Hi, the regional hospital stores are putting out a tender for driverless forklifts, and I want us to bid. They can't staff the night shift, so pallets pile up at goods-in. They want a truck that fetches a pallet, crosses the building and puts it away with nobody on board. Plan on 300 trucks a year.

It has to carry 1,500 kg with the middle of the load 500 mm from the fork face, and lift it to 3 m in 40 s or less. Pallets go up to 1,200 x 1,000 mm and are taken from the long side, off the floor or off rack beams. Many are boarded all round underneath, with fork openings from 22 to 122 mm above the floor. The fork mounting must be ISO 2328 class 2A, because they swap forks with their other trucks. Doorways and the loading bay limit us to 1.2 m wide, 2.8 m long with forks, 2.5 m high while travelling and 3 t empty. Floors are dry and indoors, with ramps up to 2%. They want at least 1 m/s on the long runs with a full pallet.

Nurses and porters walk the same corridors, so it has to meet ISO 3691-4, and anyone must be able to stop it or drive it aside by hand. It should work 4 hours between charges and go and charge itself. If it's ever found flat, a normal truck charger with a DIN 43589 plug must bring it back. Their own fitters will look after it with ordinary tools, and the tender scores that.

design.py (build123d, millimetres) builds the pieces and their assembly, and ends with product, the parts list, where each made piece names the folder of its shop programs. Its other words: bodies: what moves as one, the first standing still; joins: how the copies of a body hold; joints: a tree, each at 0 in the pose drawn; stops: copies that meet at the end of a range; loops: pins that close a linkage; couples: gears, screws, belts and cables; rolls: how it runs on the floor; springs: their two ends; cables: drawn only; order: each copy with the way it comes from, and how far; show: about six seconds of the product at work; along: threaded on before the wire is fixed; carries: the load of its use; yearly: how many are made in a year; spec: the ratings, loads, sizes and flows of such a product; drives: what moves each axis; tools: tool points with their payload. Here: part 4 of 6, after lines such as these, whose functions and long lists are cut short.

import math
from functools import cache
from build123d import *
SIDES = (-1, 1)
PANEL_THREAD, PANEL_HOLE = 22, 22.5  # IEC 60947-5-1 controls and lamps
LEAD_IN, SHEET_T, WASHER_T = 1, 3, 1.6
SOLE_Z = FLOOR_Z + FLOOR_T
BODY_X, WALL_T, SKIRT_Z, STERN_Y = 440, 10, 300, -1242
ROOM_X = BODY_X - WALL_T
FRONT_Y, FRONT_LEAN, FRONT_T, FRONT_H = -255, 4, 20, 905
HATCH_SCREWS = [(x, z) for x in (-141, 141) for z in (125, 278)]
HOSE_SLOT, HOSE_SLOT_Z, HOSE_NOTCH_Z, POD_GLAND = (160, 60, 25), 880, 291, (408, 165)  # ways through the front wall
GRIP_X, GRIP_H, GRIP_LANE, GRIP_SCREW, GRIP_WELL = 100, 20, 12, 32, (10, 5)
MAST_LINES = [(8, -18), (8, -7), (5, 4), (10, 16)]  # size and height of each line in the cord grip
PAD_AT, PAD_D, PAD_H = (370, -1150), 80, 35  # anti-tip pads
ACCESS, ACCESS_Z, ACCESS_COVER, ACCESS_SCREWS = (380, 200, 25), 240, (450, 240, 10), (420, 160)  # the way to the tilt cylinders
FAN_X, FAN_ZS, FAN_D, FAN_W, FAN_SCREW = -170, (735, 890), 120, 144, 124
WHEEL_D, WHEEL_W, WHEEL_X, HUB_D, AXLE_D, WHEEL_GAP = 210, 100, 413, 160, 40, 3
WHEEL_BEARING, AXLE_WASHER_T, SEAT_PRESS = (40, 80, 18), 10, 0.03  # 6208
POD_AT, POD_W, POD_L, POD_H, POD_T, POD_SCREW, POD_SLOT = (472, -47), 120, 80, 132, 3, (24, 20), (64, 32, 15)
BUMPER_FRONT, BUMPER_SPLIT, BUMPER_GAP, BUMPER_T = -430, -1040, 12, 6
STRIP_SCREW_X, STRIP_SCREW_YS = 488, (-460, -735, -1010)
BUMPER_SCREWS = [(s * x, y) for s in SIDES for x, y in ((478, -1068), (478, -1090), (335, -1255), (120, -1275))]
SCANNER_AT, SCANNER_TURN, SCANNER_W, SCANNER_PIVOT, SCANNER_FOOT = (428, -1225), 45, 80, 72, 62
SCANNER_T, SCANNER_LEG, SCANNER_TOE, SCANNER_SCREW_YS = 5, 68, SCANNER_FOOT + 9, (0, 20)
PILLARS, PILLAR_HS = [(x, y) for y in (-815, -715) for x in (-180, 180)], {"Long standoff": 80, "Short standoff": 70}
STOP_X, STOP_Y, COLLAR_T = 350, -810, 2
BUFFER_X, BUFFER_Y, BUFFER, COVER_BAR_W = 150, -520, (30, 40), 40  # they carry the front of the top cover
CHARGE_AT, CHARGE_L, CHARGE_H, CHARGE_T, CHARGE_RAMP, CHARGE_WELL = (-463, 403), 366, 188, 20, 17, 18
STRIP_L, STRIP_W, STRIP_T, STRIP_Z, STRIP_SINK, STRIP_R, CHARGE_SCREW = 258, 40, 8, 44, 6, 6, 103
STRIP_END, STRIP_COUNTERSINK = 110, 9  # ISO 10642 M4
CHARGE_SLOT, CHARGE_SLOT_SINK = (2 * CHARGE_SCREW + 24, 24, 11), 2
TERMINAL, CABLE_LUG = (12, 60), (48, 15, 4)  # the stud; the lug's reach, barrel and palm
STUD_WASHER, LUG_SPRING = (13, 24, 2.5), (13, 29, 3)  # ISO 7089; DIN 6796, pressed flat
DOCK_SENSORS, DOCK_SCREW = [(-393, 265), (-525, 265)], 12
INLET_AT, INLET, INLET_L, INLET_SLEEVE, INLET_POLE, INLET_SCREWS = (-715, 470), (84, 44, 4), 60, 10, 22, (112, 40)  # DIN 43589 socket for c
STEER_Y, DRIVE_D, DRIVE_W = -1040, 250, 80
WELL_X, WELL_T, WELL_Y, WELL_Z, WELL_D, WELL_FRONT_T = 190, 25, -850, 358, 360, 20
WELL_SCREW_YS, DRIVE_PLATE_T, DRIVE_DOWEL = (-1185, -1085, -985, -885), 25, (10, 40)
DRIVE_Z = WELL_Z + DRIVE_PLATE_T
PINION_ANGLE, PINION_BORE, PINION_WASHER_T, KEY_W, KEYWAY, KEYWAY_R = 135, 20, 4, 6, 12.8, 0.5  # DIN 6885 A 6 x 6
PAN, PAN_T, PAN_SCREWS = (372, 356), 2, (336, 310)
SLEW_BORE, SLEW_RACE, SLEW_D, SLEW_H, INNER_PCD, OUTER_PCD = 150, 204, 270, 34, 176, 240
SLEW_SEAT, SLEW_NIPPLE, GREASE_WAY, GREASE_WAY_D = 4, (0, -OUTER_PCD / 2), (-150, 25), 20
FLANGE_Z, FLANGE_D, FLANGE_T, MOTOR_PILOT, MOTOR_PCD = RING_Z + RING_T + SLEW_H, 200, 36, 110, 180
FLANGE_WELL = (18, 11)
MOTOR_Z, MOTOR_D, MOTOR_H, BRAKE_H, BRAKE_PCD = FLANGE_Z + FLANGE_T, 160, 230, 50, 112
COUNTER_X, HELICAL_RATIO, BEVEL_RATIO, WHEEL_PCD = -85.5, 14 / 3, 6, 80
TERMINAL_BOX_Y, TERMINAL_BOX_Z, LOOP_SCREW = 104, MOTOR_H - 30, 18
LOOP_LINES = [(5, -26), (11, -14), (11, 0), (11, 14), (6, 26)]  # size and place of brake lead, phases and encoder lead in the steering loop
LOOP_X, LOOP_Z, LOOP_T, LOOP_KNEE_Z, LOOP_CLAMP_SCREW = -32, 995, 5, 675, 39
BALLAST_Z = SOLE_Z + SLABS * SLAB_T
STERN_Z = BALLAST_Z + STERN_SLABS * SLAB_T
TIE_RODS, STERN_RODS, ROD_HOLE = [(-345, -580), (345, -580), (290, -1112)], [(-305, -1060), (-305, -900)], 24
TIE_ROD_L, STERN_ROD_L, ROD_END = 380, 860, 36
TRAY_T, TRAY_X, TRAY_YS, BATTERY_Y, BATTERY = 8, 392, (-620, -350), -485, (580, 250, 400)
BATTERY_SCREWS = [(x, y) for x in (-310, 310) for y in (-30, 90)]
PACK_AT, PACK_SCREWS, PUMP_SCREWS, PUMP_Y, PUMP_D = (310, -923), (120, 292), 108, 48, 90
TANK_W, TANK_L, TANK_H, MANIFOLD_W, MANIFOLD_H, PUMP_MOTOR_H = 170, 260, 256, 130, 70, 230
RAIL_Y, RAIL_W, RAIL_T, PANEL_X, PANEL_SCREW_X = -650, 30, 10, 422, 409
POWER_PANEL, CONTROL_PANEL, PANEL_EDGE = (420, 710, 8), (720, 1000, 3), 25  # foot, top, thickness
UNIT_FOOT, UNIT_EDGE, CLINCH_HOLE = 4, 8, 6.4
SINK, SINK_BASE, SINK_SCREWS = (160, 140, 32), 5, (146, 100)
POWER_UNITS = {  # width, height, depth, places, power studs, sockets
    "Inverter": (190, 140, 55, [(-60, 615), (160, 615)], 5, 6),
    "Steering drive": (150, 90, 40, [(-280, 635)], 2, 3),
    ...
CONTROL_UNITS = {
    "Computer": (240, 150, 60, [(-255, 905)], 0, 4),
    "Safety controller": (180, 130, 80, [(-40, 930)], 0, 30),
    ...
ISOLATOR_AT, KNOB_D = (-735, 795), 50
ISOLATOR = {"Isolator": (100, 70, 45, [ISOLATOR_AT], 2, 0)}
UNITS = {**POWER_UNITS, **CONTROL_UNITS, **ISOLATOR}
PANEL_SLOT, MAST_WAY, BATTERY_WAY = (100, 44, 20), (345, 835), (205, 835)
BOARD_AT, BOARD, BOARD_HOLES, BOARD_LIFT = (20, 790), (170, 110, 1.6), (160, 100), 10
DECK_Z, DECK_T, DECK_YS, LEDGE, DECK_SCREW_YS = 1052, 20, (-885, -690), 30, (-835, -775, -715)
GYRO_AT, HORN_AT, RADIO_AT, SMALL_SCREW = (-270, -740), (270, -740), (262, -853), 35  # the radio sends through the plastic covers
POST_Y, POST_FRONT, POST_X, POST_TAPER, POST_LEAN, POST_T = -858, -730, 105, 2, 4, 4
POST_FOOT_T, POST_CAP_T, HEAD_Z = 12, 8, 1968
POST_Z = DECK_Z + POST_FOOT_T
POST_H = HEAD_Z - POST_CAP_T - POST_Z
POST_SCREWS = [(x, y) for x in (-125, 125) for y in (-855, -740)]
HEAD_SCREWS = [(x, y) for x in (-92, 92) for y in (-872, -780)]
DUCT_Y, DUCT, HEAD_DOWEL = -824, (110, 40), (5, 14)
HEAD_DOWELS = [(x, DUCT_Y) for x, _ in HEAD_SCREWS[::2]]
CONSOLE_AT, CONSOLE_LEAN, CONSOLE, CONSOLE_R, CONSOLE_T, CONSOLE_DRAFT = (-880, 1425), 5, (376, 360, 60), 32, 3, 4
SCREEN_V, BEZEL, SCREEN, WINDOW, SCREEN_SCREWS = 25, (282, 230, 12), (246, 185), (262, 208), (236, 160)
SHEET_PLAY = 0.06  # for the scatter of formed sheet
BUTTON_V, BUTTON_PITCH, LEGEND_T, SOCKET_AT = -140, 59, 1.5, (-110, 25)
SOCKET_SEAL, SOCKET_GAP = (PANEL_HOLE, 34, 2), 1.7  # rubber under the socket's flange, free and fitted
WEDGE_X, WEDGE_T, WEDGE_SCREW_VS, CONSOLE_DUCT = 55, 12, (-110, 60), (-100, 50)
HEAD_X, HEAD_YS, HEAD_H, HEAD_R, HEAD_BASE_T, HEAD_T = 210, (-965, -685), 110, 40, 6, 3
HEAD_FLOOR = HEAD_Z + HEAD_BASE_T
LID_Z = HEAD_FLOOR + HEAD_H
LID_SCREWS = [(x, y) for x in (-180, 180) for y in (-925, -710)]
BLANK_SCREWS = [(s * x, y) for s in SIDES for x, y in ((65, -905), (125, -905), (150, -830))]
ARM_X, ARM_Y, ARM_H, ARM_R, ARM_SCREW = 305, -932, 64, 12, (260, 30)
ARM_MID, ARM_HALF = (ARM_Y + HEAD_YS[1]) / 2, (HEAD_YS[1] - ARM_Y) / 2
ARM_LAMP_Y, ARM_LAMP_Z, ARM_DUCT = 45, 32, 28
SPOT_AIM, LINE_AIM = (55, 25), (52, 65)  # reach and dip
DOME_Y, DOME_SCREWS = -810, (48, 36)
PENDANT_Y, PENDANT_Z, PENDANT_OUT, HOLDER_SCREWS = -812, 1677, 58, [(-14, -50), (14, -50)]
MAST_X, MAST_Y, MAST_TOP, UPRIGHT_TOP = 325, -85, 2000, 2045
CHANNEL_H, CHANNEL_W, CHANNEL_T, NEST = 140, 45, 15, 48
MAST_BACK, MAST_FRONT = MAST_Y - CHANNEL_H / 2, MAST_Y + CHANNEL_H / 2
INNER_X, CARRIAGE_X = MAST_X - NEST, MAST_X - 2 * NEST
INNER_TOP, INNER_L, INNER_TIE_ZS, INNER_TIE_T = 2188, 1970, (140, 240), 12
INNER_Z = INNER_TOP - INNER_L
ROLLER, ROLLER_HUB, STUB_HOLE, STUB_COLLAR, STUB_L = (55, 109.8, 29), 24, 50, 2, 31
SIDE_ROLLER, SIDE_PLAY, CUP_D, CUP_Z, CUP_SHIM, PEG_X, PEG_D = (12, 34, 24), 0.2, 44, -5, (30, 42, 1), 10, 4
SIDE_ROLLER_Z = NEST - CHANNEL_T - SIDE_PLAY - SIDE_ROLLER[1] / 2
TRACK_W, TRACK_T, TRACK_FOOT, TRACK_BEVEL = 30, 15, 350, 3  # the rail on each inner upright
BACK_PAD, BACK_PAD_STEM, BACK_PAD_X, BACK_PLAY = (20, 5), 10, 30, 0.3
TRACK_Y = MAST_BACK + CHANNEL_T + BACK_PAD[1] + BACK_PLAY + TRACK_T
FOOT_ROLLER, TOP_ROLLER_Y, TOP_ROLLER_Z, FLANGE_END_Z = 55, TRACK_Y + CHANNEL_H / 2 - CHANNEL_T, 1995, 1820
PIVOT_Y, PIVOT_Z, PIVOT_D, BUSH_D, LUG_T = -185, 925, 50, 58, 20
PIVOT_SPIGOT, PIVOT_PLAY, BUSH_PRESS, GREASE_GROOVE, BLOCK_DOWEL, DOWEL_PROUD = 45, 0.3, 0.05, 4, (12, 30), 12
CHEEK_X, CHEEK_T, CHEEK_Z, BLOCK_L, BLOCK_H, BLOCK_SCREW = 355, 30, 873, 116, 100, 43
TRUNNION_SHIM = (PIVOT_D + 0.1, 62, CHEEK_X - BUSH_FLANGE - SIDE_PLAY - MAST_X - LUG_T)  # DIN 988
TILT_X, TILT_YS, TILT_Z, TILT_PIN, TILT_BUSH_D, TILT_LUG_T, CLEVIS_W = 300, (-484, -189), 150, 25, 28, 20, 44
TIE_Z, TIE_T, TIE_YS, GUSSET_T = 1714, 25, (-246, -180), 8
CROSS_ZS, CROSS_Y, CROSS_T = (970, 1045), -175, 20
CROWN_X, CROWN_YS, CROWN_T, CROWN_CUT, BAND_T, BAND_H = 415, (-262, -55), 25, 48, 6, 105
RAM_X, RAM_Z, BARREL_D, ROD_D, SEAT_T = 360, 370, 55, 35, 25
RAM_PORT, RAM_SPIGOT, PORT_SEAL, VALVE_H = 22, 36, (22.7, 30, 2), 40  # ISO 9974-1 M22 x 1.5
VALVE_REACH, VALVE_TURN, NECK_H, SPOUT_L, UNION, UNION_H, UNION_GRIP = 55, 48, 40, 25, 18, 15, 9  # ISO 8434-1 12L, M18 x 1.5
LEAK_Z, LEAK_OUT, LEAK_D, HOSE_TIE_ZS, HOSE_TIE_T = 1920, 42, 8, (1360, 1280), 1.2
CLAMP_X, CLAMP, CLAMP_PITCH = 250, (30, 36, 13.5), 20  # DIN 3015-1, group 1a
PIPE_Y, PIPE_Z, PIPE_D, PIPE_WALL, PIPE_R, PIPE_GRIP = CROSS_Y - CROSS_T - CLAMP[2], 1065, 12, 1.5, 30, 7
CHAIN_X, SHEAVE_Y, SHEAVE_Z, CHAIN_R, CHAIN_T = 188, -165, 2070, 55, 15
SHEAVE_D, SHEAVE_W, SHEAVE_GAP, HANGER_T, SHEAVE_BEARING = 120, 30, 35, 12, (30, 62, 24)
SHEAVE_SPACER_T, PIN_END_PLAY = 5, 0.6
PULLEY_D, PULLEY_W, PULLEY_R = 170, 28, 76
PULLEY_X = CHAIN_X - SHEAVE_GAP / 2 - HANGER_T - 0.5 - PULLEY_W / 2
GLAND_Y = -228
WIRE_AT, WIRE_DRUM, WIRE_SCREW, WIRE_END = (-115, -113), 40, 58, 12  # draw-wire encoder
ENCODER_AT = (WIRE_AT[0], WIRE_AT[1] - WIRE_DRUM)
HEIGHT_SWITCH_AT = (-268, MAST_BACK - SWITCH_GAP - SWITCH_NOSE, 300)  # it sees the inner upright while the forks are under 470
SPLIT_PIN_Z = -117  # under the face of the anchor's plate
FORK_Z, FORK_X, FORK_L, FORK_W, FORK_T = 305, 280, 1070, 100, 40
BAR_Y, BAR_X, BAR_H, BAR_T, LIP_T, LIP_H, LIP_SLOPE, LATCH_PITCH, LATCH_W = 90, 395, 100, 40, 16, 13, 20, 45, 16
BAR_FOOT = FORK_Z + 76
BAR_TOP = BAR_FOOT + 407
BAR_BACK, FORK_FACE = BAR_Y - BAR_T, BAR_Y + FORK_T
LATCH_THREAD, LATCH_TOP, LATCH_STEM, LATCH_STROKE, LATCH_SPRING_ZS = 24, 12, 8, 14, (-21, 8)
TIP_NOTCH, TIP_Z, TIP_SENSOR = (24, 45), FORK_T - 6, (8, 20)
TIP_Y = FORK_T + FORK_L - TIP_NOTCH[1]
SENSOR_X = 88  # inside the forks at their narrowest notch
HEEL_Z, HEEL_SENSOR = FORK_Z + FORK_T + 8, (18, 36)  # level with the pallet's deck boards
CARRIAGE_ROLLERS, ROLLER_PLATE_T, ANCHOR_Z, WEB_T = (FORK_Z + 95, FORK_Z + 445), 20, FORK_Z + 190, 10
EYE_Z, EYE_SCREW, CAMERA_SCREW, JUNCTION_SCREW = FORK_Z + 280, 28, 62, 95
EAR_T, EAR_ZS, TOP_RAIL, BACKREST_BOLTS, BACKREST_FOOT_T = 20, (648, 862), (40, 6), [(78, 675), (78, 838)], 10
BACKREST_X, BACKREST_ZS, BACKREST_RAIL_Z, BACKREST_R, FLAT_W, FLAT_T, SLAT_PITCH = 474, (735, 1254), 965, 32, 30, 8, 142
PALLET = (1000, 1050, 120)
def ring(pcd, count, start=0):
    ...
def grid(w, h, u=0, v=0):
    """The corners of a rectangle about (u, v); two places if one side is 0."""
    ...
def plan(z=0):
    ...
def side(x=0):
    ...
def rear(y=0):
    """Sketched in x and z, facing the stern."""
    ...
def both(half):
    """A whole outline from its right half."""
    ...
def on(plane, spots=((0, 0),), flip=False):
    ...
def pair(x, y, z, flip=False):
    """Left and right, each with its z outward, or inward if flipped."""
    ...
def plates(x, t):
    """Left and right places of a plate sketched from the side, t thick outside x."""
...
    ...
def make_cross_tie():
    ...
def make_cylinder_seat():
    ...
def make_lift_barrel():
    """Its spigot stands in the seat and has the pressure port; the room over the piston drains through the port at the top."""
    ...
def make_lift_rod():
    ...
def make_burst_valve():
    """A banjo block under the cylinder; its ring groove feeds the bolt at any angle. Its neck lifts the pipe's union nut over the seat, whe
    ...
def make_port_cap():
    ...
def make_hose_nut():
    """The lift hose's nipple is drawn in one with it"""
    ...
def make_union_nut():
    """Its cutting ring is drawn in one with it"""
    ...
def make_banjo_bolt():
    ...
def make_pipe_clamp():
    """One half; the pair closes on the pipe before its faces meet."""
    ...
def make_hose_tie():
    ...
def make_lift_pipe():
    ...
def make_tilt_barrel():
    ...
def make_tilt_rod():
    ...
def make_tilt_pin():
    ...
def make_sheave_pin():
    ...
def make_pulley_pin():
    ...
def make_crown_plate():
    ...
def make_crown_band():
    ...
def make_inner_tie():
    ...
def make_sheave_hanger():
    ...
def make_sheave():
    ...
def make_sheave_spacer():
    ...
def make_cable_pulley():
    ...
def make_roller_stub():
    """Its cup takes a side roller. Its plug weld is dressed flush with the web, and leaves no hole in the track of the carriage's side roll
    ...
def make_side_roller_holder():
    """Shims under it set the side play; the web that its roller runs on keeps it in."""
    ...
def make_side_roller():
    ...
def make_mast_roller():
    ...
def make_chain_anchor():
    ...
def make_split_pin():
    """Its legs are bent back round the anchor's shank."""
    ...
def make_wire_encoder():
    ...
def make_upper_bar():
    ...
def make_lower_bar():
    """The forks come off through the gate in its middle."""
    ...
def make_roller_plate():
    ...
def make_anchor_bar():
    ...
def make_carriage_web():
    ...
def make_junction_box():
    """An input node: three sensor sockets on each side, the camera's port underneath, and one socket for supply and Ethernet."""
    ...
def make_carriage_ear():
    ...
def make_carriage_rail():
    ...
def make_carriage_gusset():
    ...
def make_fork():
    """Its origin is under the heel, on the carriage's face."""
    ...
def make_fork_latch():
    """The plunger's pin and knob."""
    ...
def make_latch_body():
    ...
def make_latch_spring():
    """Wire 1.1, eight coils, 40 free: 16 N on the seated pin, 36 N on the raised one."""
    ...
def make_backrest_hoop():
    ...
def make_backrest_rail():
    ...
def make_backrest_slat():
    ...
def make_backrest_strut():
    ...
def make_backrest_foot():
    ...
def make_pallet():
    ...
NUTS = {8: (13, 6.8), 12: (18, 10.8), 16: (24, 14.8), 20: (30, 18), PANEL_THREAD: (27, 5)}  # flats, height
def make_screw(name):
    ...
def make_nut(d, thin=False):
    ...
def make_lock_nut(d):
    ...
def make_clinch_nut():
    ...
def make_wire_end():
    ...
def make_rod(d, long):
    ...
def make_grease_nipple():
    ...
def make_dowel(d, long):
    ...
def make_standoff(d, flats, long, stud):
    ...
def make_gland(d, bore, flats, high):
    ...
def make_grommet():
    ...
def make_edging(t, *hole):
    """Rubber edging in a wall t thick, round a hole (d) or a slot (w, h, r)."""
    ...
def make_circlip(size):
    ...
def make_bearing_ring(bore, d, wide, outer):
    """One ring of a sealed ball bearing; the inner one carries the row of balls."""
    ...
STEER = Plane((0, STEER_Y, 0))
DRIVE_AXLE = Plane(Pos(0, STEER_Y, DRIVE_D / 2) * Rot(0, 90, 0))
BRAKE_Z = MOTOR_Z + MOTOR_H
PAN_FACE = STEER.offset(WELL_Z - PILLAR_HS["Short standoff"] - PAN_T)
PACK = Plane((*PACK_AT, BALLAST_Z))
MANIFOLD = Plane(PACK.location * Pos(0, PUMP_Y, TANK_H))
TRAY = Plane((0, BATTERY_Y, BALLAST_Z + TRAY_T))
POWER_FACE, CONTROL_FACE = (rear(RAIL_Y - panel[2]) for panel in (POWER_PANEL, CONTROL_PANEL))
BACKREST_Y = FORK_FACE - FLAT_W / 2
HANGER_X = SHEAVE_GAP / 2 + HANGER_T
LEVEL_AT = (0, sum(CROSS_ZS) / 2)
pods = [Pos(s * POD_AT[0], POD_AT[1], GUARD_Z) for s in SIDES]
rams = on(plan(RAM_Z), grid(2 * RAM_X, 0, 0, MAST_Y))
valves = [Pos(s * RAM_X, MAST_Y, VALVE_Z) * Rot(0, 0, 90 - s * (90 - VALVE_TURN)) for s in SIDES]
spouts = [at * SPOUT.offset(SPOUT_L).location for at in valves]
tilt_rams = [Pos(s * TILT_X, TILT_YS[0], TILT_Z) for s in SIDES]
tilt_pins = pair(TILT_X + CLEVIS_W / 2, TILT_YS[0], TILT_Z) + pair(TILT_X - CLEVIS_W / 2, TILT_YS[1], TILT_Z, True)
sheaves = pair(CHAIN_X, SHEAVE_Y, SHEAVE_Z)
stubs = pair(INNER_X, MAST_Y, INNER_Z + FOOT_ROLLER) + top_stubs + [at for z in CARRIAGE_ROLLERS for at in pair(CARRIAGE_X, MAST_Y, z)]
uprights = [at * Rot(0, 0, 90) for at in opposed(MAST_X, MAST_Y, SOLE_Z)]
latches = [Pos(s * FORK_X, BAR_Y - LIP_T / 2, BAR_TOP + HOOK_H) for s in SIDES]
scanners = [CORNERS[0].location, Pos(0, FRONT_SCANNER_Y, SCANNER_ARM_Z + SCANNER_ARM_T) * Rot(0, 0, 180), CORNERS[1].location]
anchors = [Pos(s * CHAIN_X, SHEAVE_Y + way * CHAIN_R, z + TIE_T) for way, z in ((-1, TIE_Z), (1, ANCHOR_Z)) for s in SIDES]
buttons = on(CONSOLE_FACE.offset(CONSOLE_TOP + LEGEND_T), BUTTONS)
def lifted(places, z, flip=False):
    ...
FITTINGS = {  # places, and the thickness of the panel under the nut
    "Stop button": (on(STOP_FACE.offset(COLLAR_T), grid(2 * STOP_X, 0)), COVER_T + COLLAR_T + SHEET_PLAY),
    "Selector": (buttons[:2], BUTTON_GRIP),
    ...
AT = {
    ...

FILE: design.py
    "Tie rod": on(plan(BALLAST_Z + ROD_END), TIE_RODS),
    "Stern rod": on(plan(STERN_Z + ROD_END), STERN_RODS),
    "Rod washer": on(plan(BALLAST_Z + TRAY_T), TIE_RODS[:2]) + on(plan(BALLAST_Z), TIE_RODS[2:]) + on(plan(STERN_Z), STERN_RODS),
    "Battery tray": [Pos(0, 0, BALLAST_Z)],
    "Battery": on(TRAY),
    "Oil tank": on(PACK),
    "Valve manifold": on(MANIFOLD),
    "Pump motor": on(MANIFOLD.offset(MANIFOLD_H)),
    "Power panel": [Pos(0, RAIL_Y, 0)],
    "Control panel": [Pos(0, RAIL_Y, 0)],
    **{name: on(POWER_FACE, unit[3]) for name, unit in POWER_UNITS.items()},
    **{name: on(CONTROL_FACE, unit[3]) for name, unit in CONTROL_UNITS.items()},
    "Clinch nut": on(rear(RAIL_Y), unit_screws(CONTROL_UNITS), True),
    "Slot grommet": on(CONTROL_FACE, [BATTERY_WAY, MAST_WAY]),
    "Heat sink": on(rear(RAIL_Y), UNITS["Inverter"][3], True),
    "Isolator": pair(ROOM_X, *ISOLATOR_AT, True)[1:],
    "IO board": on(CONTROL_FACE.offset(BOARD_LIFT), [BOARD_AT]),
    "Board standoff": on(CONTROL_FACE, BOARD_POSTS),
    "Deck": [Pos(0, 0, DECK_Z)],
    "Gyro": on(plan(DECK_Z), [GYRO_AT]),
    "Horn": on(plan(DECK_Z), [HORN_AT]),
    "Long standoff": on(plan(DECK_Z), PILLARS[:2]),
    "Short standoff": on(plan(DECK_Z), PILLARS[2:]) + on(STEER.offset(WELL_Z), grid(*PAN_SCREWS), True),
    "Post foot": [Pos(0, 0, DECK_Z)],
    "Post front": [Pos(0, POST_FRONT, POST_Z) * Rot(POST_LEAN, 0, 0)],
    "Post cap": [Pos(0, 0, POST_Z + POST_H)],
    "Console wedge": [Pos(s * WEDGE_X, 0, 0) for s in SIDES],
    "Console back": on(CONSOLE_FACE),
    "Console shell": on(CONSOLE_FACE.offset(SHEET_PLAY)),
    "Touchscreen": on(CONSOLE_FACE, [(0, SCREEN_V)]),
    "Screen gasket": on(CONSOLE_FACE, [(0, SCREEN_V)]),
    "Console grommet": on(CONSOLE_FACE, [(0, CONSOLE_DUCT[0])]),
    "Post grommet": on(rear(POST_Y), [(0, CONSOLE_AT[1] + CONSOLE_DUCT[0])]),
    "Arm grommet": pair(HEAD_X, ARM_MID, HEAD_FLOOR + ARM_LAMP_Z),
    "Screen glass": on(CONSOLE_FACE, [(0, SCREEN_V)]),
    "Legend plate": lifted(buttons, -LEGEND_T),
    "Pendant holder": on(HOLDER_FACE),
    "Pendant": on(HOLDER_FACE.offset(PENDANT_OUT)),
    "Pendant keypad": on(HOLDER_FACE.offset(PENDANT_OUT)),
    "Head dowel": on(plan(POST_Z + POST_H), HEAD_DOWELS),
    "Head base": [Pos(0, 0, HEAD_Z)],
    "Head lid": [Pos(0, 0, LID_Z)],
    "Lid standoff": on(plan(HEAD_FLOOR), LID_SCREWS),
    "Arm wall": opposed(0, ARM_MID, HEAD_FLOOR),
    "Arm lid": opposed(0, ARM_MID, HEAD_FLOOR),
    "Arm lug": on(plan(HEAD_FLOOR), grid(2 * ARM_SCREW[0], 2 * (ARM_HALF - HEAD_T) - HEAD_BASE_T, 0, ARM_MID)),
    "Navigation lidar": [Pos(0, DOME_Y, LID_Z + HEAD_T)],
    "Radio": on(plan(DECK_Z), [RADIO_AT]),
    **{name: places for name, (places, _) in FITTINGS.items()},
    "Spot lens": FITTINGS["Spot lamp"][0],
    "Socket seal": lifted(FITTINGS["Pendant socket"][0], 0, True),
    "Line lens": FITTINGS["Line projector"][0],
    "Panel nut": [at for places, t in FITTINGS.values() for at in lifted(places, -t, True)],
    "Left outer upright": uprights[:1],
    "Outer upright": uprights[1:],
    "Back pad": on(rear(MAST_BACK + CHANNEL_T), grid(2 * (MAST_X - BACK_PAD_X), 0, 0, TOP_ROLLER_Z), True),
    "Inner upright": [at * Rot(0, 0, 90) for at in opposed(INNER_X, MAST_Y, INNER_Z)],
    "Mast track": [Pos(s * INNER_X, TRACK_Y, (INNER_Z + TRACK_FOOT + INNER_TOP) / 2) * Rot(0, 90 - 90 * s, 0) for s in SIDES],
    "Gusset side": plates(MAST_X, GUSSET_T),
    "Gusset back": opposed(MAST_X, TIE_YS[0] + 2 * GUSSET_T, 0),
    "Trunnion lug": plates(MAST_X, LUG_T),
    "Trunnion": pair(CHEEK_X + CHEEK_T, PIVOT_Y, PIVOT_Z, True),
    "Trunnion shim": pair(MAST_X + LUG_T, PIVOT_Y, PIVOT_Z),
    "Trunnion bush": pair(CHEEK_X, PIVOT_Y, PIVOT_Z),
    "Trunnion block": pair(CHEEK_X, PIVOT_Y, PIVOT_Z),
    "Block dowel": on(plan(CHEEK_Z + DOWEL_PROUD - BLOCK_DOWEL[1]), grid(2 * CHEEK_X + CHEEK_T, 0, 0, PIVOT_Y)),
    "Grease nipple": on(plan(CHEEK_Z + BLOCK_H), grid(2 * CHEEK_X + CHEEK_T, 0, 0, PIVOT_Y)) + on(STEER.offset(DRIVE_Z), [SLEW_NIPPLE]),
    "Cylinder seat": opposed(RAM_X, MAST_Y, RAM_Z),
    "Lift barrel": rams,
    "Lift rod": rams,
    "Burst valve": valves,
    "Union nut": [at * Pos(VALVE_REACH, 0, NECK_H - UNION_GRIP + 1) for at in valves],
    "Port cap": spouts[:1],
    "Hose nut": spouts[1:],
    "Hose tie": [at for z in HOSE_TIE_ZS for at in lifted(rams, z - RAM_Z)],
    "Bonded seal": valves + lifted(valves, -VALVE_H, True),
    "Banjo bolt": lifted(valves, -VALVE_H - PORT_SEAL[2], True),
    "Pipe clamp": [at for inner in (True, False) for at in on(rear(PIPE_Y), grid(2 * CLAMP_X, 0, 0, PIPE_Z), inner)],
    "Tilt barrel": tilt_rams,
    "Tilt rod": tilt_rams,
    "Tilt pin": tilt_pins,
    "Tilt clip": lifted(tilt_pins, -CLEVIS_W - PIN_END_PLAY - 0.05, True),
    "Sheave hanger": [Pos(s * (CHAIN_X + way * (HANGER_X - HANGER_T / 2)), SHEAVE_Y, SHEAVE_Z) for way in SIDES for s in SIDES],
    "Sheave": sheaves,
    "Sheave bearing inner": sheaves,
    "Sheave bearing outer": sheaves,
    "Sheave spacer": lifted(sheaves, -SHEAVE_GAP / 2) + lifted(sheaves, SHEAVE_GAP / 2, True),
    "Sheave pin": lifted(sheaves[:1], -HANGER_X, True),
    "Pulley pin": lifted(sheaves[1:], -HANGER_X - PULLEY_W - 1, True),
    "Sheave clip": lifted(sheaves, HANGER_X + PIN_END_PLAY + 0.05),
    "Cable pulley": pair(PULLEY_X, SHEAVE_Y, SHEAVE_Z)[1:],
    "Roller stub": stubs,
    "Mast roller": lifted(stubs, STUB_COLLAR),
    "Roller clip": lifted(stubs, STUB_COLLAR + ROLLER_HUB + 0.05),
    "Side roller shim": lifted(stubs, CUP_Z),
    "Side roller holder": stubs,
    "Side roller": [at * Rot(0, 90, 0) for at in lifted(stubs, SIDE_ROLLER_Z)],
    "Chain anchor": anchors,
    "Anchor jam nut": anchors,
    "Anchor nut": lifted(anchors, -TIE_T, True),
    "Anchor lock nut": lifted(anchors, -TIE_T - NUTS[16][1], True),
    "Split pin": [at * Pos(0, 0, SPLIT_PIN_Z) * Rot(-90, 0, 0) for at in anchors],
    "Wire end": on(plan(ANCHOR_Z), [WIRE_AT], True),
    "Mast gland": [Pos(PULLEY_X, GLAND_Y, TIE_Z + TIE_T)],
    "Wire encoder": [Pos(*ENCODER_AT, SOLE_Z) * Rot(0, 0, 90)],
    "Switch bracket": [Pos(HEIGHT_SWITCH_AT)],
    "Height switch": [Pos(HEIGHT_SWITCH_AT) * Rot(-90, 0, 0)],
    "Inclinometer": on(rear(CROSS_Y - CROSS_T), [LEVEL_AT]),
    "Upper bar": [Pos(0, BAR_Y, BAR_TOP)],
    "Lower bar": [Pos(0, BAR_Y, BAR_FOOT)],
    "Roller plate": plates(CARRIAGE_X - ROLLER_PLATE_T, ROLLER_PLATE_T),
    "Carriage ear": plates(BAR_X, EAR_T),
    "Carriage gusset": opposed(BAR_X, BAR_BACK - 5, EAR_ZS[1]),
    "Fork": [Pos(s * FORK_X, BAR_Y, FORK_Z) for s in SIDES],
    "Fork latch": latches,
    "Latch body": latches,
    "Latch spring": lifted(latches, LATCH_SPRING_ZS[0]),
    "Tip sensor": on(rear(BAR_Y + TIP_Y), grid(2 * FORK_X, 0, 0, FORK_Z + TIP_Z), True),
    "Pallet switch": on(rear(BAR_BACK - WEB_T), grid(2 * SENSOR_X, 0, 0, HEEL_Z)),
    "Pallet camera": on(rear(BAR_BACK), [(0, EYE_Z)], True),
    "Load sensor": [at * Rot(0, 0, 90) for at in on(rear(BAR_BACK), grid(2 * SENSOR_X, 0, 0, EYE_Z), True)],
    "Junction box": [at * Rot(0, 0, 90) for at in on(rear(BAR_BACK - WEB_T), [(0, EYE_Z)])],
    "Backrest rail": [Pos(FLAT_T / 2 - BACKREST_X, BACKREST_Y, BACKREST_RAIL_Z) * Rot(0, 90, 0)],
    "Backrest slat": [Pos((k - 2.5) * SLAT_PITCH, BACKREST_Y, BACKREST_RAIL_Z + FLAT_T / 2) for k in range(6)],
    "Backrest strut": opposed(BAR_X + EAR_T + BACKREST_FOOT_T / 2, BACKREST_Y, EAR_ZS[1]),
    "Backrest foot": plates(BAR_X + EAR_T, BACKREST_FOOT_T),
    "Pallet": [Pos(0, FORK_FACE + 16 + PALLET[1] / 2, FORK_Z + FORK_T)],
}


def on_front(spots):
    return [AT["Front wall"][0] * at for at in on(rear(), spots, True)]


AT["Wall gland"] = on_front(sorted(both([POD_GLAND])))
AT["Wall grommet"] = on_front([(0, HOSE_SLOT_Z - SOLE_Z)])
AT["Access cover"] = on_front([ACCESS_AT])
AT["Filter fan"] = on_front(FANS)
AT["Cord grip"] = [AT["Front wall"][0] * at for at in on(rear(-FRONT_T), [(GRIP_X, HOSE_SLOT_Z - SOLE_Z)])]
AT["Rod nut"] = lifted(AT["Rod washer"], 3)


def ear_screws(name, screw=SMALL_SCREW):
    return [at * Pos(s * screw, 0, UNIT_FOOT) for at in AT[name] for s in SIDES]


SCREWS = {  # class 10.9 from M10 up, 8.8 below; all that go into tapped holes are set with medium threadlocker
    "Hatch screw": ("ISO7380 M8x20", on(rear(STERN_Y), HATCH_SCREWS)),
    "Wall screw": ("ISO7380 M6x16", on(Plane(AT["Access cover"][0]).offset(SHEET_T), grid(*ACCESS_SCREWS)) + [at for fan in AT["Filter fan"] for at in on(Plane(fan).offset(UNIT_FOOT), grid(FAN_SCREW, FAN_SCREW))]),
    "Pad screw": ("ISO4762 M12x35", lifted(AT["Tip pad"], PAD_H - 18)),
    "Axle screw": ("ISO4762 M12x30", lifted(AT["Axle washer"], AXLE_WASHER_T)),
    "Pod screw": ("ISO7380 M6x10", [pod * at for pod in pods for at in on(rear(-POD_L / 2), both([POD_SCREW]))]),
    "Bumper screw": ("ISO7380 M6x16", on(plan(SOLE_Z + BUMPER_T), BUMPER_SCREWS + both([(STRIP_SCREW_X, y) for y in STRIP_SCREW_YS]))),
    "Corner screw": ("ISO4762 M5x10", [at for seat in (*CORNERS, Plane(scanners[1])) for at in on(seat.offset(SCANNER_T), CORNER_SCREWS)]),
    "Scanner screw": ("ISO4762 M5x12", [seat * at for seat in scanners for y in SCANNER_SCREW_YS for at in pair(SCANNER_W / 2 + SCANNER_T, y, SCANNER_PIVOT)]),
    "Block middle screw": ("ISO7380 M4x25", on(CHARGE_FACE.offset(CHARGE_T - CHARGE_SLOT_SINK))),
    "Block screw": ("ISO7380 M8x25", lifted(AT["Washer"][:2], WASHER_T)),
    "Strip screw": ("ISO10642 M4x16", on(CHARGE_FACE.offset(CHARGE_T - STRIP_SINK + STRIP_T), grid(2 * STRIP_END, 2 * STRIP_Z))),
    "Socket screw": ("ISO7380 M5x12", on(side(BODY_X + UNIT_FOOT), grid(*INLET_SCREWS, *INLET_AT))),
    "Dock screw": ("ISO4762 M4x12", ear_screws("Dock sensor", DOCK_SCREW)),
    "Hood screw": ("ISO7380 M8x20", lifted(AT["Washer"][2:], WASHER_T)),
    "Cover screw": ("ISO7380 M6x16", lifted(COVER_SEATS, WASHER_T)),
    "Drive plate screw": ("ISO4762 M12x45", on(plan(DRIVE_Z), both([(WELL_X + WELL_T / 2, y) for y in WELL_SCREW_YS]))),
    "Outer ring screw": ("ISO4762 M10x50", on(STEER.offset(DRIVE_Z), ring(OUTER_PCD, 8, 22.5))),
    "Inner ring screw": ("ISO4762 M10x100", on(STEER.offset(MOTOR_Z - FLANGE_WELL[1]), ring(INNER_PCD, 8, 22.5))),
    "Wheel bolt": ("ISO4017 M12x30", on(DRIVE_AXLE.offset(-16), ring(WHEEL_PCD, 5))),
    "Motor screw": ("ISO4762 M8x25", on(STEER.offset(MOTOR_Z + 10), ring(MOTOR_PCD, 4, 45))),
    "Brake screw": ("ISO4762 M6x60", on(STEER.offset(BRAKE_Z + BRAKE_H), ring(BRAKE_PCD, 3, 30))),
    "Encoder screw": ("ISO4762 M4x12", ear_screws("Traction encoder")),
    "Loop screw": ("ISO7380 M6x16", on(rear(STEER_Y + TERMINAL_BOX_Y + LOOP_T), both([(LOOP_SCREW, MOTOR_Z + TERMINAL_BOX_Z)]), True)
                   + on(rear(DECK_YS[0] - LOOP_T), grid(2 * LOOP_CLAMP_SCREW, 0, LOOP_X, DECK_Z - DECK_T / 2))),
    "Loop clamp screw": ("ISO4762 M5x20", [at * Pos(0, s * LOOP_CLAMP_SCREW, GRIP_H - GRIP_WELL[1]) for at in AT["Loop clamp"] for s in SIDES]),
    "Servo screw": ("ISO4762 M6x25", on(STEER.offset(DRIVE_Z + 12), SERVO_SCREWS)),
    "Guard screw": ("ISO7380 M6x12", on(PAN_FACE, grid(*PAN_SCREWS), True)),
    "Grip screw": ("ISO4762 M5x25", [AT["Cord grip"][0] * Pos(0, s * GRIP_SCREW, GRIP_H - GRIP_WELL[1]) for s in SIDES]),
    "Pinion screw": ("ISO4762 M6x16", lifted(AT["Pinion washer"], PINION_WASHER_T)),
    "Battery screw": ("ISO4762 M8x12", on(TRAY.offset(UNIT_FOOT), BATTERY_SCREWS)),
    "Pack screw": ("ISO4762 M10x20", on(PACK.offset(6), grid(*PACK_SCREWS))),
    "Pump screw": ("ISO4762 M8x90", on(MANIFOLD.offset(MANIFOLD_H + 10), grid(PUMP_SCREWS, PUMP_SCREWS))),
    "Power screw": ("ISO4762 M5x12", on(POWER_FACE.offset(UNIT_FOOT), unit_screws(POWER_UNITS))),
    "Sink screw": ("ISO4762 M5x12", [at for cooler in AT["Heat sink"] for at in on(Plane(cooler).offset(SINK_BASE), grid(*SINK_SCREWS))]),

    "Isolator screw": ("ISO4762 M5x12", on(side(ROOM_X - UNIT_FOOT), unit_screws(ISOLATOR), True)),
    "Control screw": ("ISO4762 M5x10", on(CONTROL_FACE.offset(UNIT_FOOT), unit_screws(CONTROL_UNITS))),
    "Board screw": ("ISO4762 M3x6", on(CONTROL_FACE.offset(BOARD_LIFT + BOARD[2]), BOARD_POSTS)),
    "Power panel screw": ("ISO4762 M8x16", on(POWER_FACE, POWER_SCREWS)),
    "Control panel screw": ("ISO4762 M8x12", on(CONTROL_FACE, CONTROL_SCREWS)),
    "Deck screw": ("ISO4762 M8x35", on(plan(DECK_Z), both([(PANEL_SCREW_X, y) for y in (*DECK_SCREW_YS, BUFFER_Y)]))),
    "Gyro screw": ("ISO4762 M4x12", ear_screws("Gyro") + ear_screws("Horn")),
    "Post screw": ("ISO4762 M10x30", on(plan(POST_Z), POST_SCREWS)),
    "Console screw": ("ISO4762 M6x12", on(CONSOLE_FACE, both([(WEDGE_X, v) for v in WEDGE_SCREW_VS]))),
    "Screen screw": ("ISO7380 M5x12", on(CONSOLE_FACE.offset(-CONSOLE_T), grid(*SCREEN_SCREWS, 0, SCREEN_V), True)),
    "Holder screw": ("ISO7380 M4x8", on(HOLDER_FACE.offset(SHEET_T), HOLDER_SCREWS)),
    "Head screw": ("ISO4762 M6x14", on(plan(POST_Z + POST_H), HEAD_SCREWS, True)),
    "Blank screw": ("ISO7380 M5x8", on(plan(HEAD_Z), BLANK_SCREWS, True)),
    "Lid screw": ("ISO7380 M6x12", on(plan(LID_Z + HEAD_T), LID_SCREWS)),
    "Arm screw": ("ISO7380 M6x10", [at for s in SIDES for at in on(rear(ARM_MID + s * ARM_HALF), both([(ARM_SCREW[0], HEAD_FLOOR + ARM_SCREW[1])]), s > 0)]),
    "Lidar screw": ("ISO4762 M4x10", on(plan(LID_Z), grid(*DOME_SCREWS, 0, DOME_Y), True)),
    "Radio screw": ("ISO4762 M4x12", ear_screws("Radio", CAMERA_SCREW)),
    "Trunnion screw": ("ISO4762 M16x120", on(plan(CHEEK_Z + BLOCK_H), grid(2 * CHEEK_X + CHEEK_T, 2 * BLOCK_SCREW, 0, PIVOT_Y))),
    "Ram screw": ("ISO4017 M12x45", on(plan(INNER_TOP + CROWN_T), grid(2 * RAM_X, 0, 0, MAST_Y))),
    "Clamp screw": ("ISO4762 M6x35", on(rear(PIPE_Y - CLAMP[2]), CLAMP_SCREWS)),
    "Mast sensor screw": ("ISO4762 M4x12", ear_screws("Wire encoder", WIRE_SCREW) + ear_screws("Inclinometer")),
    "Carriage screw": ("ISO4762 M4x12", ear_screws("Pallet camera", CAMERA_SCREW) + ear_screws("Load sensor", EYE_SCREW) + ear_screws("Junction box", JUNCTION_SCREW)),
    "Backrest bolt": ("ISO4017 M12x25", [at for y, z in BACKREST_BOLTS for at in pair(BAR_X + EAR_T + BACKREST_FOOT_T, y, z)]),
}
AT.update({name: places for name, (_, places) in SCREWS.items()})


def screws(name):
    standard, places = SCREWS[name]
    return [at * make_screw(standard) for at in places]


def placed(name, piece):
    return [at * piece for at in AT[name]]


if __name__ == "__main__":
    assembly = Compound(children=[
        Location() * make_floor_plate(),  # Floor plate
        Location() * make_left_wall(),  # Left wall
        Location() * make_right_wall(),  # Right wall
        *placed("Front wall", make_front_wall()),  # Front wall
        *placed("Access cover", make_access_cover()),  # Access cover
        *placed("Well cheek", make_well_cheek()),  # Well cheek
        Location() * make_well_front(),  # Well front
        *placed("Hatch post", make_hatch_post()),  # Hatch post
        Location() * make_hatch(),  # Hatch
        *placed("Panel rail", make_panel_rail()),  # Panel rail
        *placed("Deck ledge", make_deck_ledge()),  # Deck ledge
        *placed("Wheel guard", make_wheel_guard()),  # Wheel guard
        *placed("Pod tube", make_pod_tube()),  # Pod tube
        *placed("Pod lid", make_pod_lid()),  # Pod lid
        *placed("Pod lug", make_pod_lug()),  # Pod lug
        Location() * make_bumper_plate(),  # Bumper plate
        *placed("Bumper strip", make_bumper_strip()),  # Bumper strip
        *placed("Scanner bracket", make_scanner_bracket()),  # Scanner bracket
        Location() * make_scanner_arm(),  # Scanner arm
        *placed("Battery tray", make_battery_tray()),  # Battery tray
        *placed("Deck", make_deck()),  # Deck
        Location() * make_post(),  # Post
        *placed("Post front", make_post_front()),  # Post front
        *placed("Post foot", make_post_foot()),  # Post foot
        *placed("Post cap", make_post_cap()),  # Post cap
        *placed("Console wedge", make_console_wedge()),  # Console wedge
        *placed("Console back", make_console_back()),  # Console back
        *placed("Pendant holder", make_pendant_holder()),  # Pendant holder
        *placed("Head base", make_head_base()),  # Head base
        Location() * make_head_wall(),  # Head wall
        Location() * make_head_front(),  # Head front
        *placed("Head lid", make_head_lid()),  # Head lid
        *placed("Arm wall", make_arm_wall()),  # Arm wall
        *placed("Arm lid", make_arm_lid()),  # Arm lid
        *placed("Arm lug", make_arm_lug()),  # Arm lug
        *placed("Cover bar", make_cover_bar()),  # Cover bar
        Location() * make_carriage_rail(),  # Carriage rail
        *placed("Carriage gusset", make_carriage_gusset()),  # Carriage gusset
        Location() * make_backrest_hoop(),  # Backrest hoop
        *placed("Backrest rail", make_backrest_rail()),  # Backrest rail
        *placed("Backrest slat", make_backrest_slat()),  # Backrest slat
        *placed("Backrest strut", make_backrest_strut()),  # Backrest strut
        *placed("Backrest foot", make_backrest_foot()),  # Backrest foot
        *placed("Side beam", make_side_beam()),  # Side beam
        *placed("Mast cheek", make_mast_cheek()),  # Mast cheek
        *placed("Wheel bracket", make_wheel_bracket()),  # Wheel bracket
        *placed("Wheel plate", make_wheel_plate()),  # Wheel plate
        *placed("Tilt lug", make_tilt_lug()),  # Tilt lug
        *placed("Lifting stud", make_lifting_stud()),  # Lifting stud
        *placed("Drive plate", make_drive_plate()),  # Drive plate
        *placed("Outer upright", make_outer_upright()),  # Outer upright
        *placed("Left outer upright", make_left_outer_upright()),  # Left outer upright
        *placed("Inner upright", make_inner_upright()),  # Inner upright
        *placed("Mast track", make_mast_track()),  # Mast track
        Location() * make_mast_base(),  # Mast base
        Location() * make_middle_tie(),  # Middle tie
        *placed("Gusset side", make_gusset_side()),  # Gusset side
        *placed("Gusset back", make_gusset_back()),  # Gusset back
        *placed("Trunnion lug", make_trunnion_lug()),  # Trunnion lug
        *placed("Trunnion", make_trunnion()),  # Trunnion
        *placed("Trunnion block", make_trunnion_block()),  # Trunnion block
        Location() * make_cross_tie(),  # Cross tie
        *placed("Cylinder seat", make_cylinder_seat()),  # Cylinder seat
        *placed("Switch bracket", make_switch_bracket()),  # Switch bracket
        Location() * make_crown_plate(),  # Crown plate
        Location() * make_crown_band(),  # Crown band
        Location() * make_inner_tie(),  # Inner tie
        *placed("Sheave hanger", make_sheave_hanger()),  # Sheave hanger
        *placed("Roller stub", make_roller_stub()),  # Roller stub
        *placed("Upper bar", make_upper_bar()),  # Upper bar
        *placed("Lower bar", make_lower_bar()),  # Lower bar
        *placed("Roller plate", make_roller_plate()),  # Roller plate
        Location() * make_anchor_bar(),  # Anchor bar
        Location() * make_carriage_web(),  # Carriage web
        *placed("Carriage ear", make_carriage_ear()),  # Carriage ear
        *placed("Ballast slab", make_ballast_slab()),  # Ballast slab
        *placed("Top slab", make_top_slab()),  # Top slab
        *placed("Stern slab", make_stern_slab()),  # Stern slab
        *placed("Tip pad", make_tip_pad()),  # Tip pad
        *placed("Hood bracket", make_hood_bracket()),  # Hood bracket
        *placed("Hub disc", make_hub_disc()),  # Hub disc
        *placed("Axle washer", make_axle_washer()),  # Axle washer
        *placed("Wheel spacer", make_wheel_spacer()),  # Wheel spacer
        *placed("Distance tube", make_distance_tube()),  # Distance tube
        *placed("Pinion washer", make_pinion_washer()),  # Pinion washer
        *placed("Sheave spacer", make_sheave_spacer()),  # Sheave spacer
        *placed("Loop bracket", make_loop_bracket()),  # Loop bracket
        *placed("Loop hanger", make_loop_hanger()),  # Loop hanger
        Location() * make_lift_pipe(),  # Lift pipe
        *placed("Wheel axle", make_wheel_axle()),  # Wheel axle
        *placed("Wheel hub", make_wheel_hub()),  # Wheel hub
        *placed("Motor flange", make_motor_flange()),  # Motor flange
        *placed("Sheave", make_sheave()),  # Sheave
        *placed("Tilt pin", make_tilt_pin()),  # Tilt pin
        *placed("Sheave pin", make_sheave_pin()),  # Sheave pin
        *placed("Pulley pin", make_pulley_pin()),  # Pulley pin
        *placed("Ring gear", make_ring_gear()),  # Ring gear
        *placed("Pinion", make_pinion()),  # Pinion
        *placed("Trunnion bush", make_trunnion_bush()),  # Trunnion bush
        *placed("Back pad", make_back_pad()),  # Back pad
        *placed("Charging strip", make_charging_strip()),  # Charging strip
        *placed("Power panel", make_power_panel()),  # Power panel
        *placed("Control panel", make_control_panel()),  # Control panel
        *placed("Gear guard", make_gear_guard()),  # Gear guard
        *placed("Charging block", make_charging_block()),  # Charging block
        *placed("Cable pulley", make_cable_pulley()),  # Cable pulley
        Location() * make_hood(),  # Hood
        Location() * make_top_cover(),  # Top cover
        *placed("Console shell", make_console_shell()),  # Console shell
        *placed("IO board", make_io_board()),  # IO board
        *screws("Hatch screw"),  # Hatch screw
        *screws("Wall screw"),  # Wall screw
        *screws("Pad screw"),  # Pad screw
        *screws("Axle screw"),  # Axle screw
        *screws("Pod screw"),  # Pod screw
        *screws("Bumper screw"),  # Bumper screw
        *screws("Corner screw"),  # Corner screw
        *screws("Scanner screw"),  # Scanner screw
        *screws("Block middle screw"),  # Block middle screw
        *screws("Block screw"),  # Block screw
        *screws("Strip screw"),  # Strip screw
        *screws("Socket screw"),  # Socket screw
        *screws("Dock screw"),  # Dock screw
        *screws("Hood screw"),  # Hood screw
        *screws("Cover screw"),  # Cover screw
        *screws("Drive plate screw"),  # Drive plate screw
        *screws("Outer ring screw"),  # Outer ring screw
        *screws("Inner ring screw"),  # Inner ring screw
        *screws("Wheel bolt"),  # Wheel bolt
        *screws("Motor screw"),  # Motor screw
        *screws("Brake screw"),  # Brake screw
        *screws("Encoder screw"),  # Encoder screw
        *screws("Loop screw"),  # Loop screw
        *screws("Loop clamp screw"),  # Loop clamp screw
        *screws("Servo screw"),  # Servo screw
        *screws("Guard screw"),  # Guard screw
        *screws("Grip screw"),  # Grip screw
        *screws("Pinion screw"),  # Pinion screw
        *screws("Battery screw"),  # Battery screw
        *screws("Pack screw"),  # Pack screw
        *screws("Pump screw"),  # Pump screw
        *screws("Power screw"),  # Power screw
        *screws("Sink screw"),  # Sink screw
        *screws("Isolator screw"),  # Isolator screw
        *screws("Control screw"),  # Control screw
        *screws("Board screw"),  # Board screw
        *screws("Power panel screw"),  # Power panel screw
        *screws("Control panel screw"),  # Control panel screw
        *screws("Deck screw"),  # Deck screw
        *screws("Gyro screw"),  # Gyro screw
        *screws("Post screw"),  # Post screw
        *screws("Console screw"),  # Console screw
        *screws("Screen screw"),  # Screen screw
        *screws("Holder screw"),  # Holder screw
        *screws("Head screw"),  # Head screw
        *screws("Blank screw"),  # Blank screw
        *screws("Lid screw"),  # Lid screw
        *screws("Arm screw"),  # Arm screw
        *screws("Lidar screw"),  # Lidar screw
        *screws("Radio screw"),  # Radio screw
        *screws("Trunnion screw"),  # Trunnion screw
        *screws("Ram screw"),  # Ram screw
        *screws("Clamp screw"),  # Clamp screw
        *screws("Mast sensor screw"),  # Mast sensor screw
        *screws("Carriage screw"),  # Carriage screw
        *screws("Backrest bolt"),  # Backrest bolt
        *placed("Load tyre", make_load_tyre()),  # Load tyre
        *placed("Wheel bearing inner", make_bearing_ring(*WHEEL_BEARING, outer=False)),  # Wheel bearing inner
        *placed("Wheel bearing outer", make_bearing_ring(*WHEEL_BEARING, outer=True)),  # Wheel bearing outer
        *placed("Wheel shim", make_ring(AXLE_D + 0.1, 50, WHEEL_GAP)),  # Wheel shim
        Location() * make_rear_edge(),  # Rear edge
        *placed("Side edge", make_side_edge()),  # Side edge
        *placed("Scanner", make_scanner()),  # Scanner
        *placed("Scanner display", make_scanner_display()),  # Scanner display
        *placed("Dock sensor", make_dock_sensor()),  # Dock sensor
        *placed("Charging socket", make_charging_socket()),  # Charging socket
        *placed("Slewing inner", make_slewing_inner()),  # Slewing inner
        *placed("Slewing outer", make_slewing_outer()),  # Slewing outer
        *placed("Gearbox case", make_gearbox_case()),  # Gearbox case
        *placed("Gearbox input", make_gearbox_input()),  # Gearbox input
        *placed("Gearbox countershaft", make_gearbox_countershaft()),  # Gearbox countershaft
        *placed("Gearbox output", make_gearbox_output()),  # Gearbox output
        *placed("Drive wheel", make_drive_wheel()),  # Drive wheel
        *placed("Traction stator", make_traction_stator()),  # Traction stator
        *placed("Traction rotor", make_traction_rotor()),  # Traction rotor
        *placed("Brake magnet", make_brake_magnet()),  # Brake magnet
        *placed("Brake disc", make_brake_disc()),  # Brake disc
        *placed("Traction encoder", make_traction_encoder()),  # Traction encoder
        *placed("Steering motor", make_steering_motor()),  # Steering motor
        *placed("Steering shaft", make_steering_shaft()),  # Steering shaft
        *placed("Mark switch", make_proximity_switch()),  # Mark switch
        *placed("Height switch", make_proximity_switch()),  # Height switch
        *placed("Grease nipple", make_grease_nipple()),  # Grease nipple
        *placed("Tie rod", make_rod(20, TIE_ROD_L)),  # Tie rod
        *placed("Stern rod", make_rod(20, STERN_ROD_L)),  # Stern rod
        *placed("Rod washer", make_ring(21, 37, 3)),  # Rod washer
        *placed("Washer", make_ring(8.4, 16, WASHER_T)),  # Washer
        *placed("Cover washer", make_ring(6.4, 12, WASHER_T)),  # Cover washer
        *placed("Wall gland", make_gland(12, 6.5, 15, 22)),  # Wall gland
        *placed("Mast gland", make_gland(16, 10, 19, 25)),  # Mast gland
        *placed("Grommet", make_grommet()),  # Grommet
        *placed("Wall grommet", make_edging(FRONT_T, *HOSE_SLOT)),  # Wall grommet
        *placed("Cord grip", make_cord_grip(MAST_LINES, GRIP_SCREW)),  # Cord grip
        *placed("Loop clamp", make_cord_grip(LOOP_LINES, LOOP_CLAMP_SCREW)),  # Loop clamp
        *placed("Loop grommet", make_edging(LOOP_T, *PANEL_SLOT)),  # Loop grommet
        *placed("Pod plug", make_pod_plug()),  # Pod plug
        *placed("Slot grommet", make_edging(CONTROL_PANEL[2], *PANEL_SLOT)),  # Slot grommet
        *placed("Post grommet", make_edging(POST_T, CONSOLE_DUCT[1])),  # Post grommet
        *placed("Console grommet", make_edging(CONSOLE_T, CONSOLE_DUCT[1])),  # Console grommet
        *placed("Arm grommet", make_edging(HEAD_T, ARM_DUCT)),  # Arm grommet
        *placed("Cover buffer", make_cover_buffer()),  # Cover buffer
        *placed("Clinch nut", make_clinch_nut()),  # Clinch nut
        *placed("Drive dowel", make_dowel(*DRIVE_DOWEL)),  # Drive dowel
        *placed("Head dowel", make_dowel(*HEAD_DOWEL)),  # Head dowel
        *placed("Block dowel", make_dowel(*BLOCK_DOWEL)),  # Block dowel
        *placed("Hood magnet", make_hood_magnet()),  # Hood magnet
        *placed("Stop collar", make_ring(PANEL_HOLE, 60, COLLAR_T)),  # Stop collar
        *placed("Rod nut", make_lock_nut(20)),  # Rod nut
        *placed("Anchor nut", make_nut(16)),  # Anchor nut
        *placed("Anchor lock nut", make_lock_nut(16)),  # Anchor lock nut
        *placed("Anchor jam nut", make_nut(16, thin=True)),  # Anchor jam nut
        *placed("Split pin", make_split_pin()),  # Split pin
        *placed("Terminal stud", make_rod(*TERMINAL)),  # Terminal stud
        *placed("Stud washer", make_ring(*STUD_WASHER)),  # Stud washer
        *placed("Stud nut", make_nut(TERMINAL[0], thin=True)),  # Stud nut
        *placed("Terminal nut", make_nut(TERMINAL[0])),  # Terminal nut
        *placed("Cable lug", make_cable_lug()),  # Cable lug
        *placed("Lug washer", make_ring(*LUG_SPRING)),  # Lug washer
        *placed("Lug nut", make_nut(TERMINAL[0])),  # Lug nut
        *placed("Battery", make_battery()),  # Battery
        *placed("Oil tank", make_oil_tank()),  # Oil tank
        *placed("Valve manifold", make_valve_manifold()),  # Valve manifold
        *placed("Pump motor", make_pump_motor()),  # Pump motor
        *placed("Inverter", make_unit("Inverter")),  # Inverter
        *placed("Heat sink", make_heat_sink()),  # Heat sink
        *placed("Filter fan", make_filter_fan()),  # Filter fan
        *placed("Steering drive", make_unit("Steering drive")),  # Steering drive
        *placed("Contactor", make_unit("Contactor")),  # Contactor
        *placed("Fuse holder", make_unit("Fuse holder")),  # Fuse holder
        *placed("Steering fuse", make_unit("Steering fuse")),  # Steering fuse
        *placed("Charging fuse", make_unit("Charging fuse")),  # Charging fuse
        *placed("Logic fuse", make_unit("Logic fuse")),  # Logic fuse
        *placed("Converter", make_unit("Converter")),  # Converter
        *placed("Plus bar", make_unit("Plus bar")),  # Plus bar
        *placed("Minus bar", make_unit("Minus bar")),  # Minus bar
        *placed("Brake relay", make_unit("Brake relay")),  # Brake relay
        *placed("Hybrid coupler", make_unit("Hybrid coupler")),  # Hybrid coupler
        *placed("Isolator", make_isolator()),  # Isolator
        *placed("Computer", make_unit("Computer")),  # Computer
        *placed("Safety controller", make_unit("Safety controller")),  # Safety controller
        *placed("Vehicle controller", make_unit("Vehicle controller")),  # Vehicle controller
        *placed("Ethernet switch", make_unit("Ethernet switch")),  # Ethernet switch
        *placed("Gyro", make_small_unit(52, 44, 24)),  # Gyro
        *placed("Horn", make_horn()),  # Horn
        *placed("Radio", make_small_unit(104, 60, 30, CAMERA_SCREW)),  # Radio
        *placed("Board standoff", make_standoff(3, 5.5, BOARD_LIFT, 5)),  # Board standoff
        *placed("Long standoff", make_standoff(6, 13, PILLAR_HS["Long standoff"], 10)),  # Long standoff
        *placed("Short standoff", make_standoff(6, 13, PILLAR_HS["Short standoff"], 10)),  # Short standoff
        *placed("Lid standoff", make_standoff(6, 10, HEAD_H, 6)),  # Lid standoff
        *placed("Touchscreen", make_touchscreen()),  # Touchscreen
        *placed("Screen glass", make_screen_glass()),  # Screen glass
        *placed("Screen gasket", make_screen_gasket()),  # Screen gasket
        *placed("Pendant", make_pendant()),  # Pendant
        *placed("Pendant keypad", make_pendant_keypad()),  # Pendant keypad
        *placed("Navigation lidar", make_navigation_lidar()),  # Navigation lidar
        *placed("Stop button", make_fitting((30, 0), (30, 16), (40, 18), (40, 32, 6), (0, 32))),  # Stop button
        *placed("Selector", make_selector()),  # Selector
        *placed("Pause button", make_fitting(*BUTTON_HEAD)),  # Pause button
        *placed("Start button", make_fitting(*BUTTON_HEAD)),  # Start button
        *placed("Reset button", make_fitting(*BUTTON_HEAD)),  # Reset button
        *placed("Legend plate", make_legend_plate()),  # Legend plate
        *placed("Pendant socket", make_pendant_socket()),  # Pendant socket
        *placed("Socket seal", make_ring(*SOCKET_SEAL)),  # Socket seal
        *placed("White lamp", make_fitting((48, 0), (48, 8, 5), (0, 8))),  # White lamp
        *placed("Rear camera", make_fitting((32, 0), (32, 26), (22, 26), (20, 23), (0, 23))),  # Rear camera
        *placed("Spot lamp", make_projector(*SPOT_AIM)),  # Spot lamp
        *placed("Spot lens", make_projector_lens(*SPOT_AIM)),  # Spot lens
        *placed("Sounder", make_fitting((66, 0), (66, 16, 3), (52, 16), (48, 9), (30, 9), (26, 15), (0, 15))),  # Sounder
        *placed("Line projector", make_projector(*LINE_AIM)),  # Line projector
        *placed("Line lens", make_projector_lens(*LINE_AIM)),  # Line lens
        *placed("Green lamp", make_fitting((56, 0), (56, 14), (52, 14), (52, 52, 25), (0, 52))),  # Green lamp
        *placed("Obstacle sensor", make_fitting((30, 0), (30, 8), (20, 8), (20, 6), (0, 6))),  # Obstacle sensor
        *placed("Panel nut", make_nut(PANEL_THREAD)),  # Panel nut
        *placed("Lift barrel", make_lift_barrel()),  # Lift barrel
        *placed("Lift rod", make_lift_rod()),  # Lift rod
        *placed("Burst valve", make_burst_valve()),  # Burst valve
        *placed("Union nut", make_union_nut()),  # Union nut
        *placed("Port cap", make_port_cap()),  # Port cap
        *placed("Hose nut", make_hose_nut()),  # Hose nut
        *placed("Hose tie", make_hose_tie()),  # Hose tie
        *placed("Banjo bolt", make_banjo_bolt()),  # Banjo bolt
        *placed("Bonded seal", make_ring(*PORT_SEAL)),  # Bonded seal
        *placed("Pipe clamp", make_pipe_clamp()),  # Pipe clamp
        *placed("Tilt barrel", make_tilt_barrel()),  # Tilt barrel
        *placed("Tilt rod", make_tilt_rod()),  # Tilt rod
        *placed("Tilt bush", make_ring(TILT_PIN, TILT_BUSH_D + 0.05, TILT_LUG_T)),  # Tilt bush
        *placed("Tilt clip", make_circlip(TILT_PIN)),  # Tilt clip
        *placed("Sheave clip", make_circlip(SHEAVE_BEARING[0])),  # Sheave clip
        *placed("Roller clip", make_circlip(ROLLER[0])),  # Roller clip
        *placed("Sheave bearing inner", make_bearing_ring(*SHEAVE_BEARING, outer=False)),  # Sheave bearing inner
        *placed("Sheave bearing outer", make_bearing_ring(*SHEAVE_BEARING, outer=True)),  # Sheave bearing outer
        *placed("Mast roller", make_mast_roller()),  # Mast roller
        *placed("Side roller shim", make_ring(*CUP_SHIM)),  # Side roller shim
        *placed("Side roller holder", make_side_roller_holder()),  # Side roller holder
        *placed("Side roller", make_side_roller()),  # Side roller
        *placed("Trunnion shim", make_ring(*TRUNNION_SHIM)),  # Trunnion shim
        *placed("Chain anchor", make_chain_anchor()),  # Chain anchor
        *placed("Wire encoder", make_wire_encoder()),  # Wire encoder
        *placed("Wire end", make_wire_end()),  # Wire end
        *placed("Inclinometer", make_small_unit(52, 40, 20)),  # Inclinometer
        *placed("Fork", make_fork()),  # Fork
        *placed("Fork latch", make_fork_latch()),  # Fork latch
        *placed("Latch body", make_latch_body()),  # Latch body
        *placed("Latch spring", make_latch_spring()),  # Latch spring
        *placed("Tip sensor", make_barrel_sensor(TIP_SENSOR[0], 15, TIP_SENSOR[1], 10)),  # Tip sensor

        *placed("Pallet switch", make_barrel_sensor(*HEEL_SENSOR, WEB_T + 2, 24)),  # Pallet switch
        *placed("Pallet camera", make_small_unit(104, 50, 34, CAMERA_SCREW, (-32, 0, 32))),  # Pallet camera
        *placed("Load sensor", make_small_unit(40, 20, 30, EYE_SCREW, (-8, 8))),  # Load sensor
        *placed("Junction box", make_junction_box()),  # Junction box
        *placed("Pallet", make_pallet()),  # Pallet
    ])


# ---- The product

BLACK, RED, ZINC = "#25282c paint", "#d8301c paint", "zinc steel"
S235, S355 = "mild steel S235", "structural steel S355"
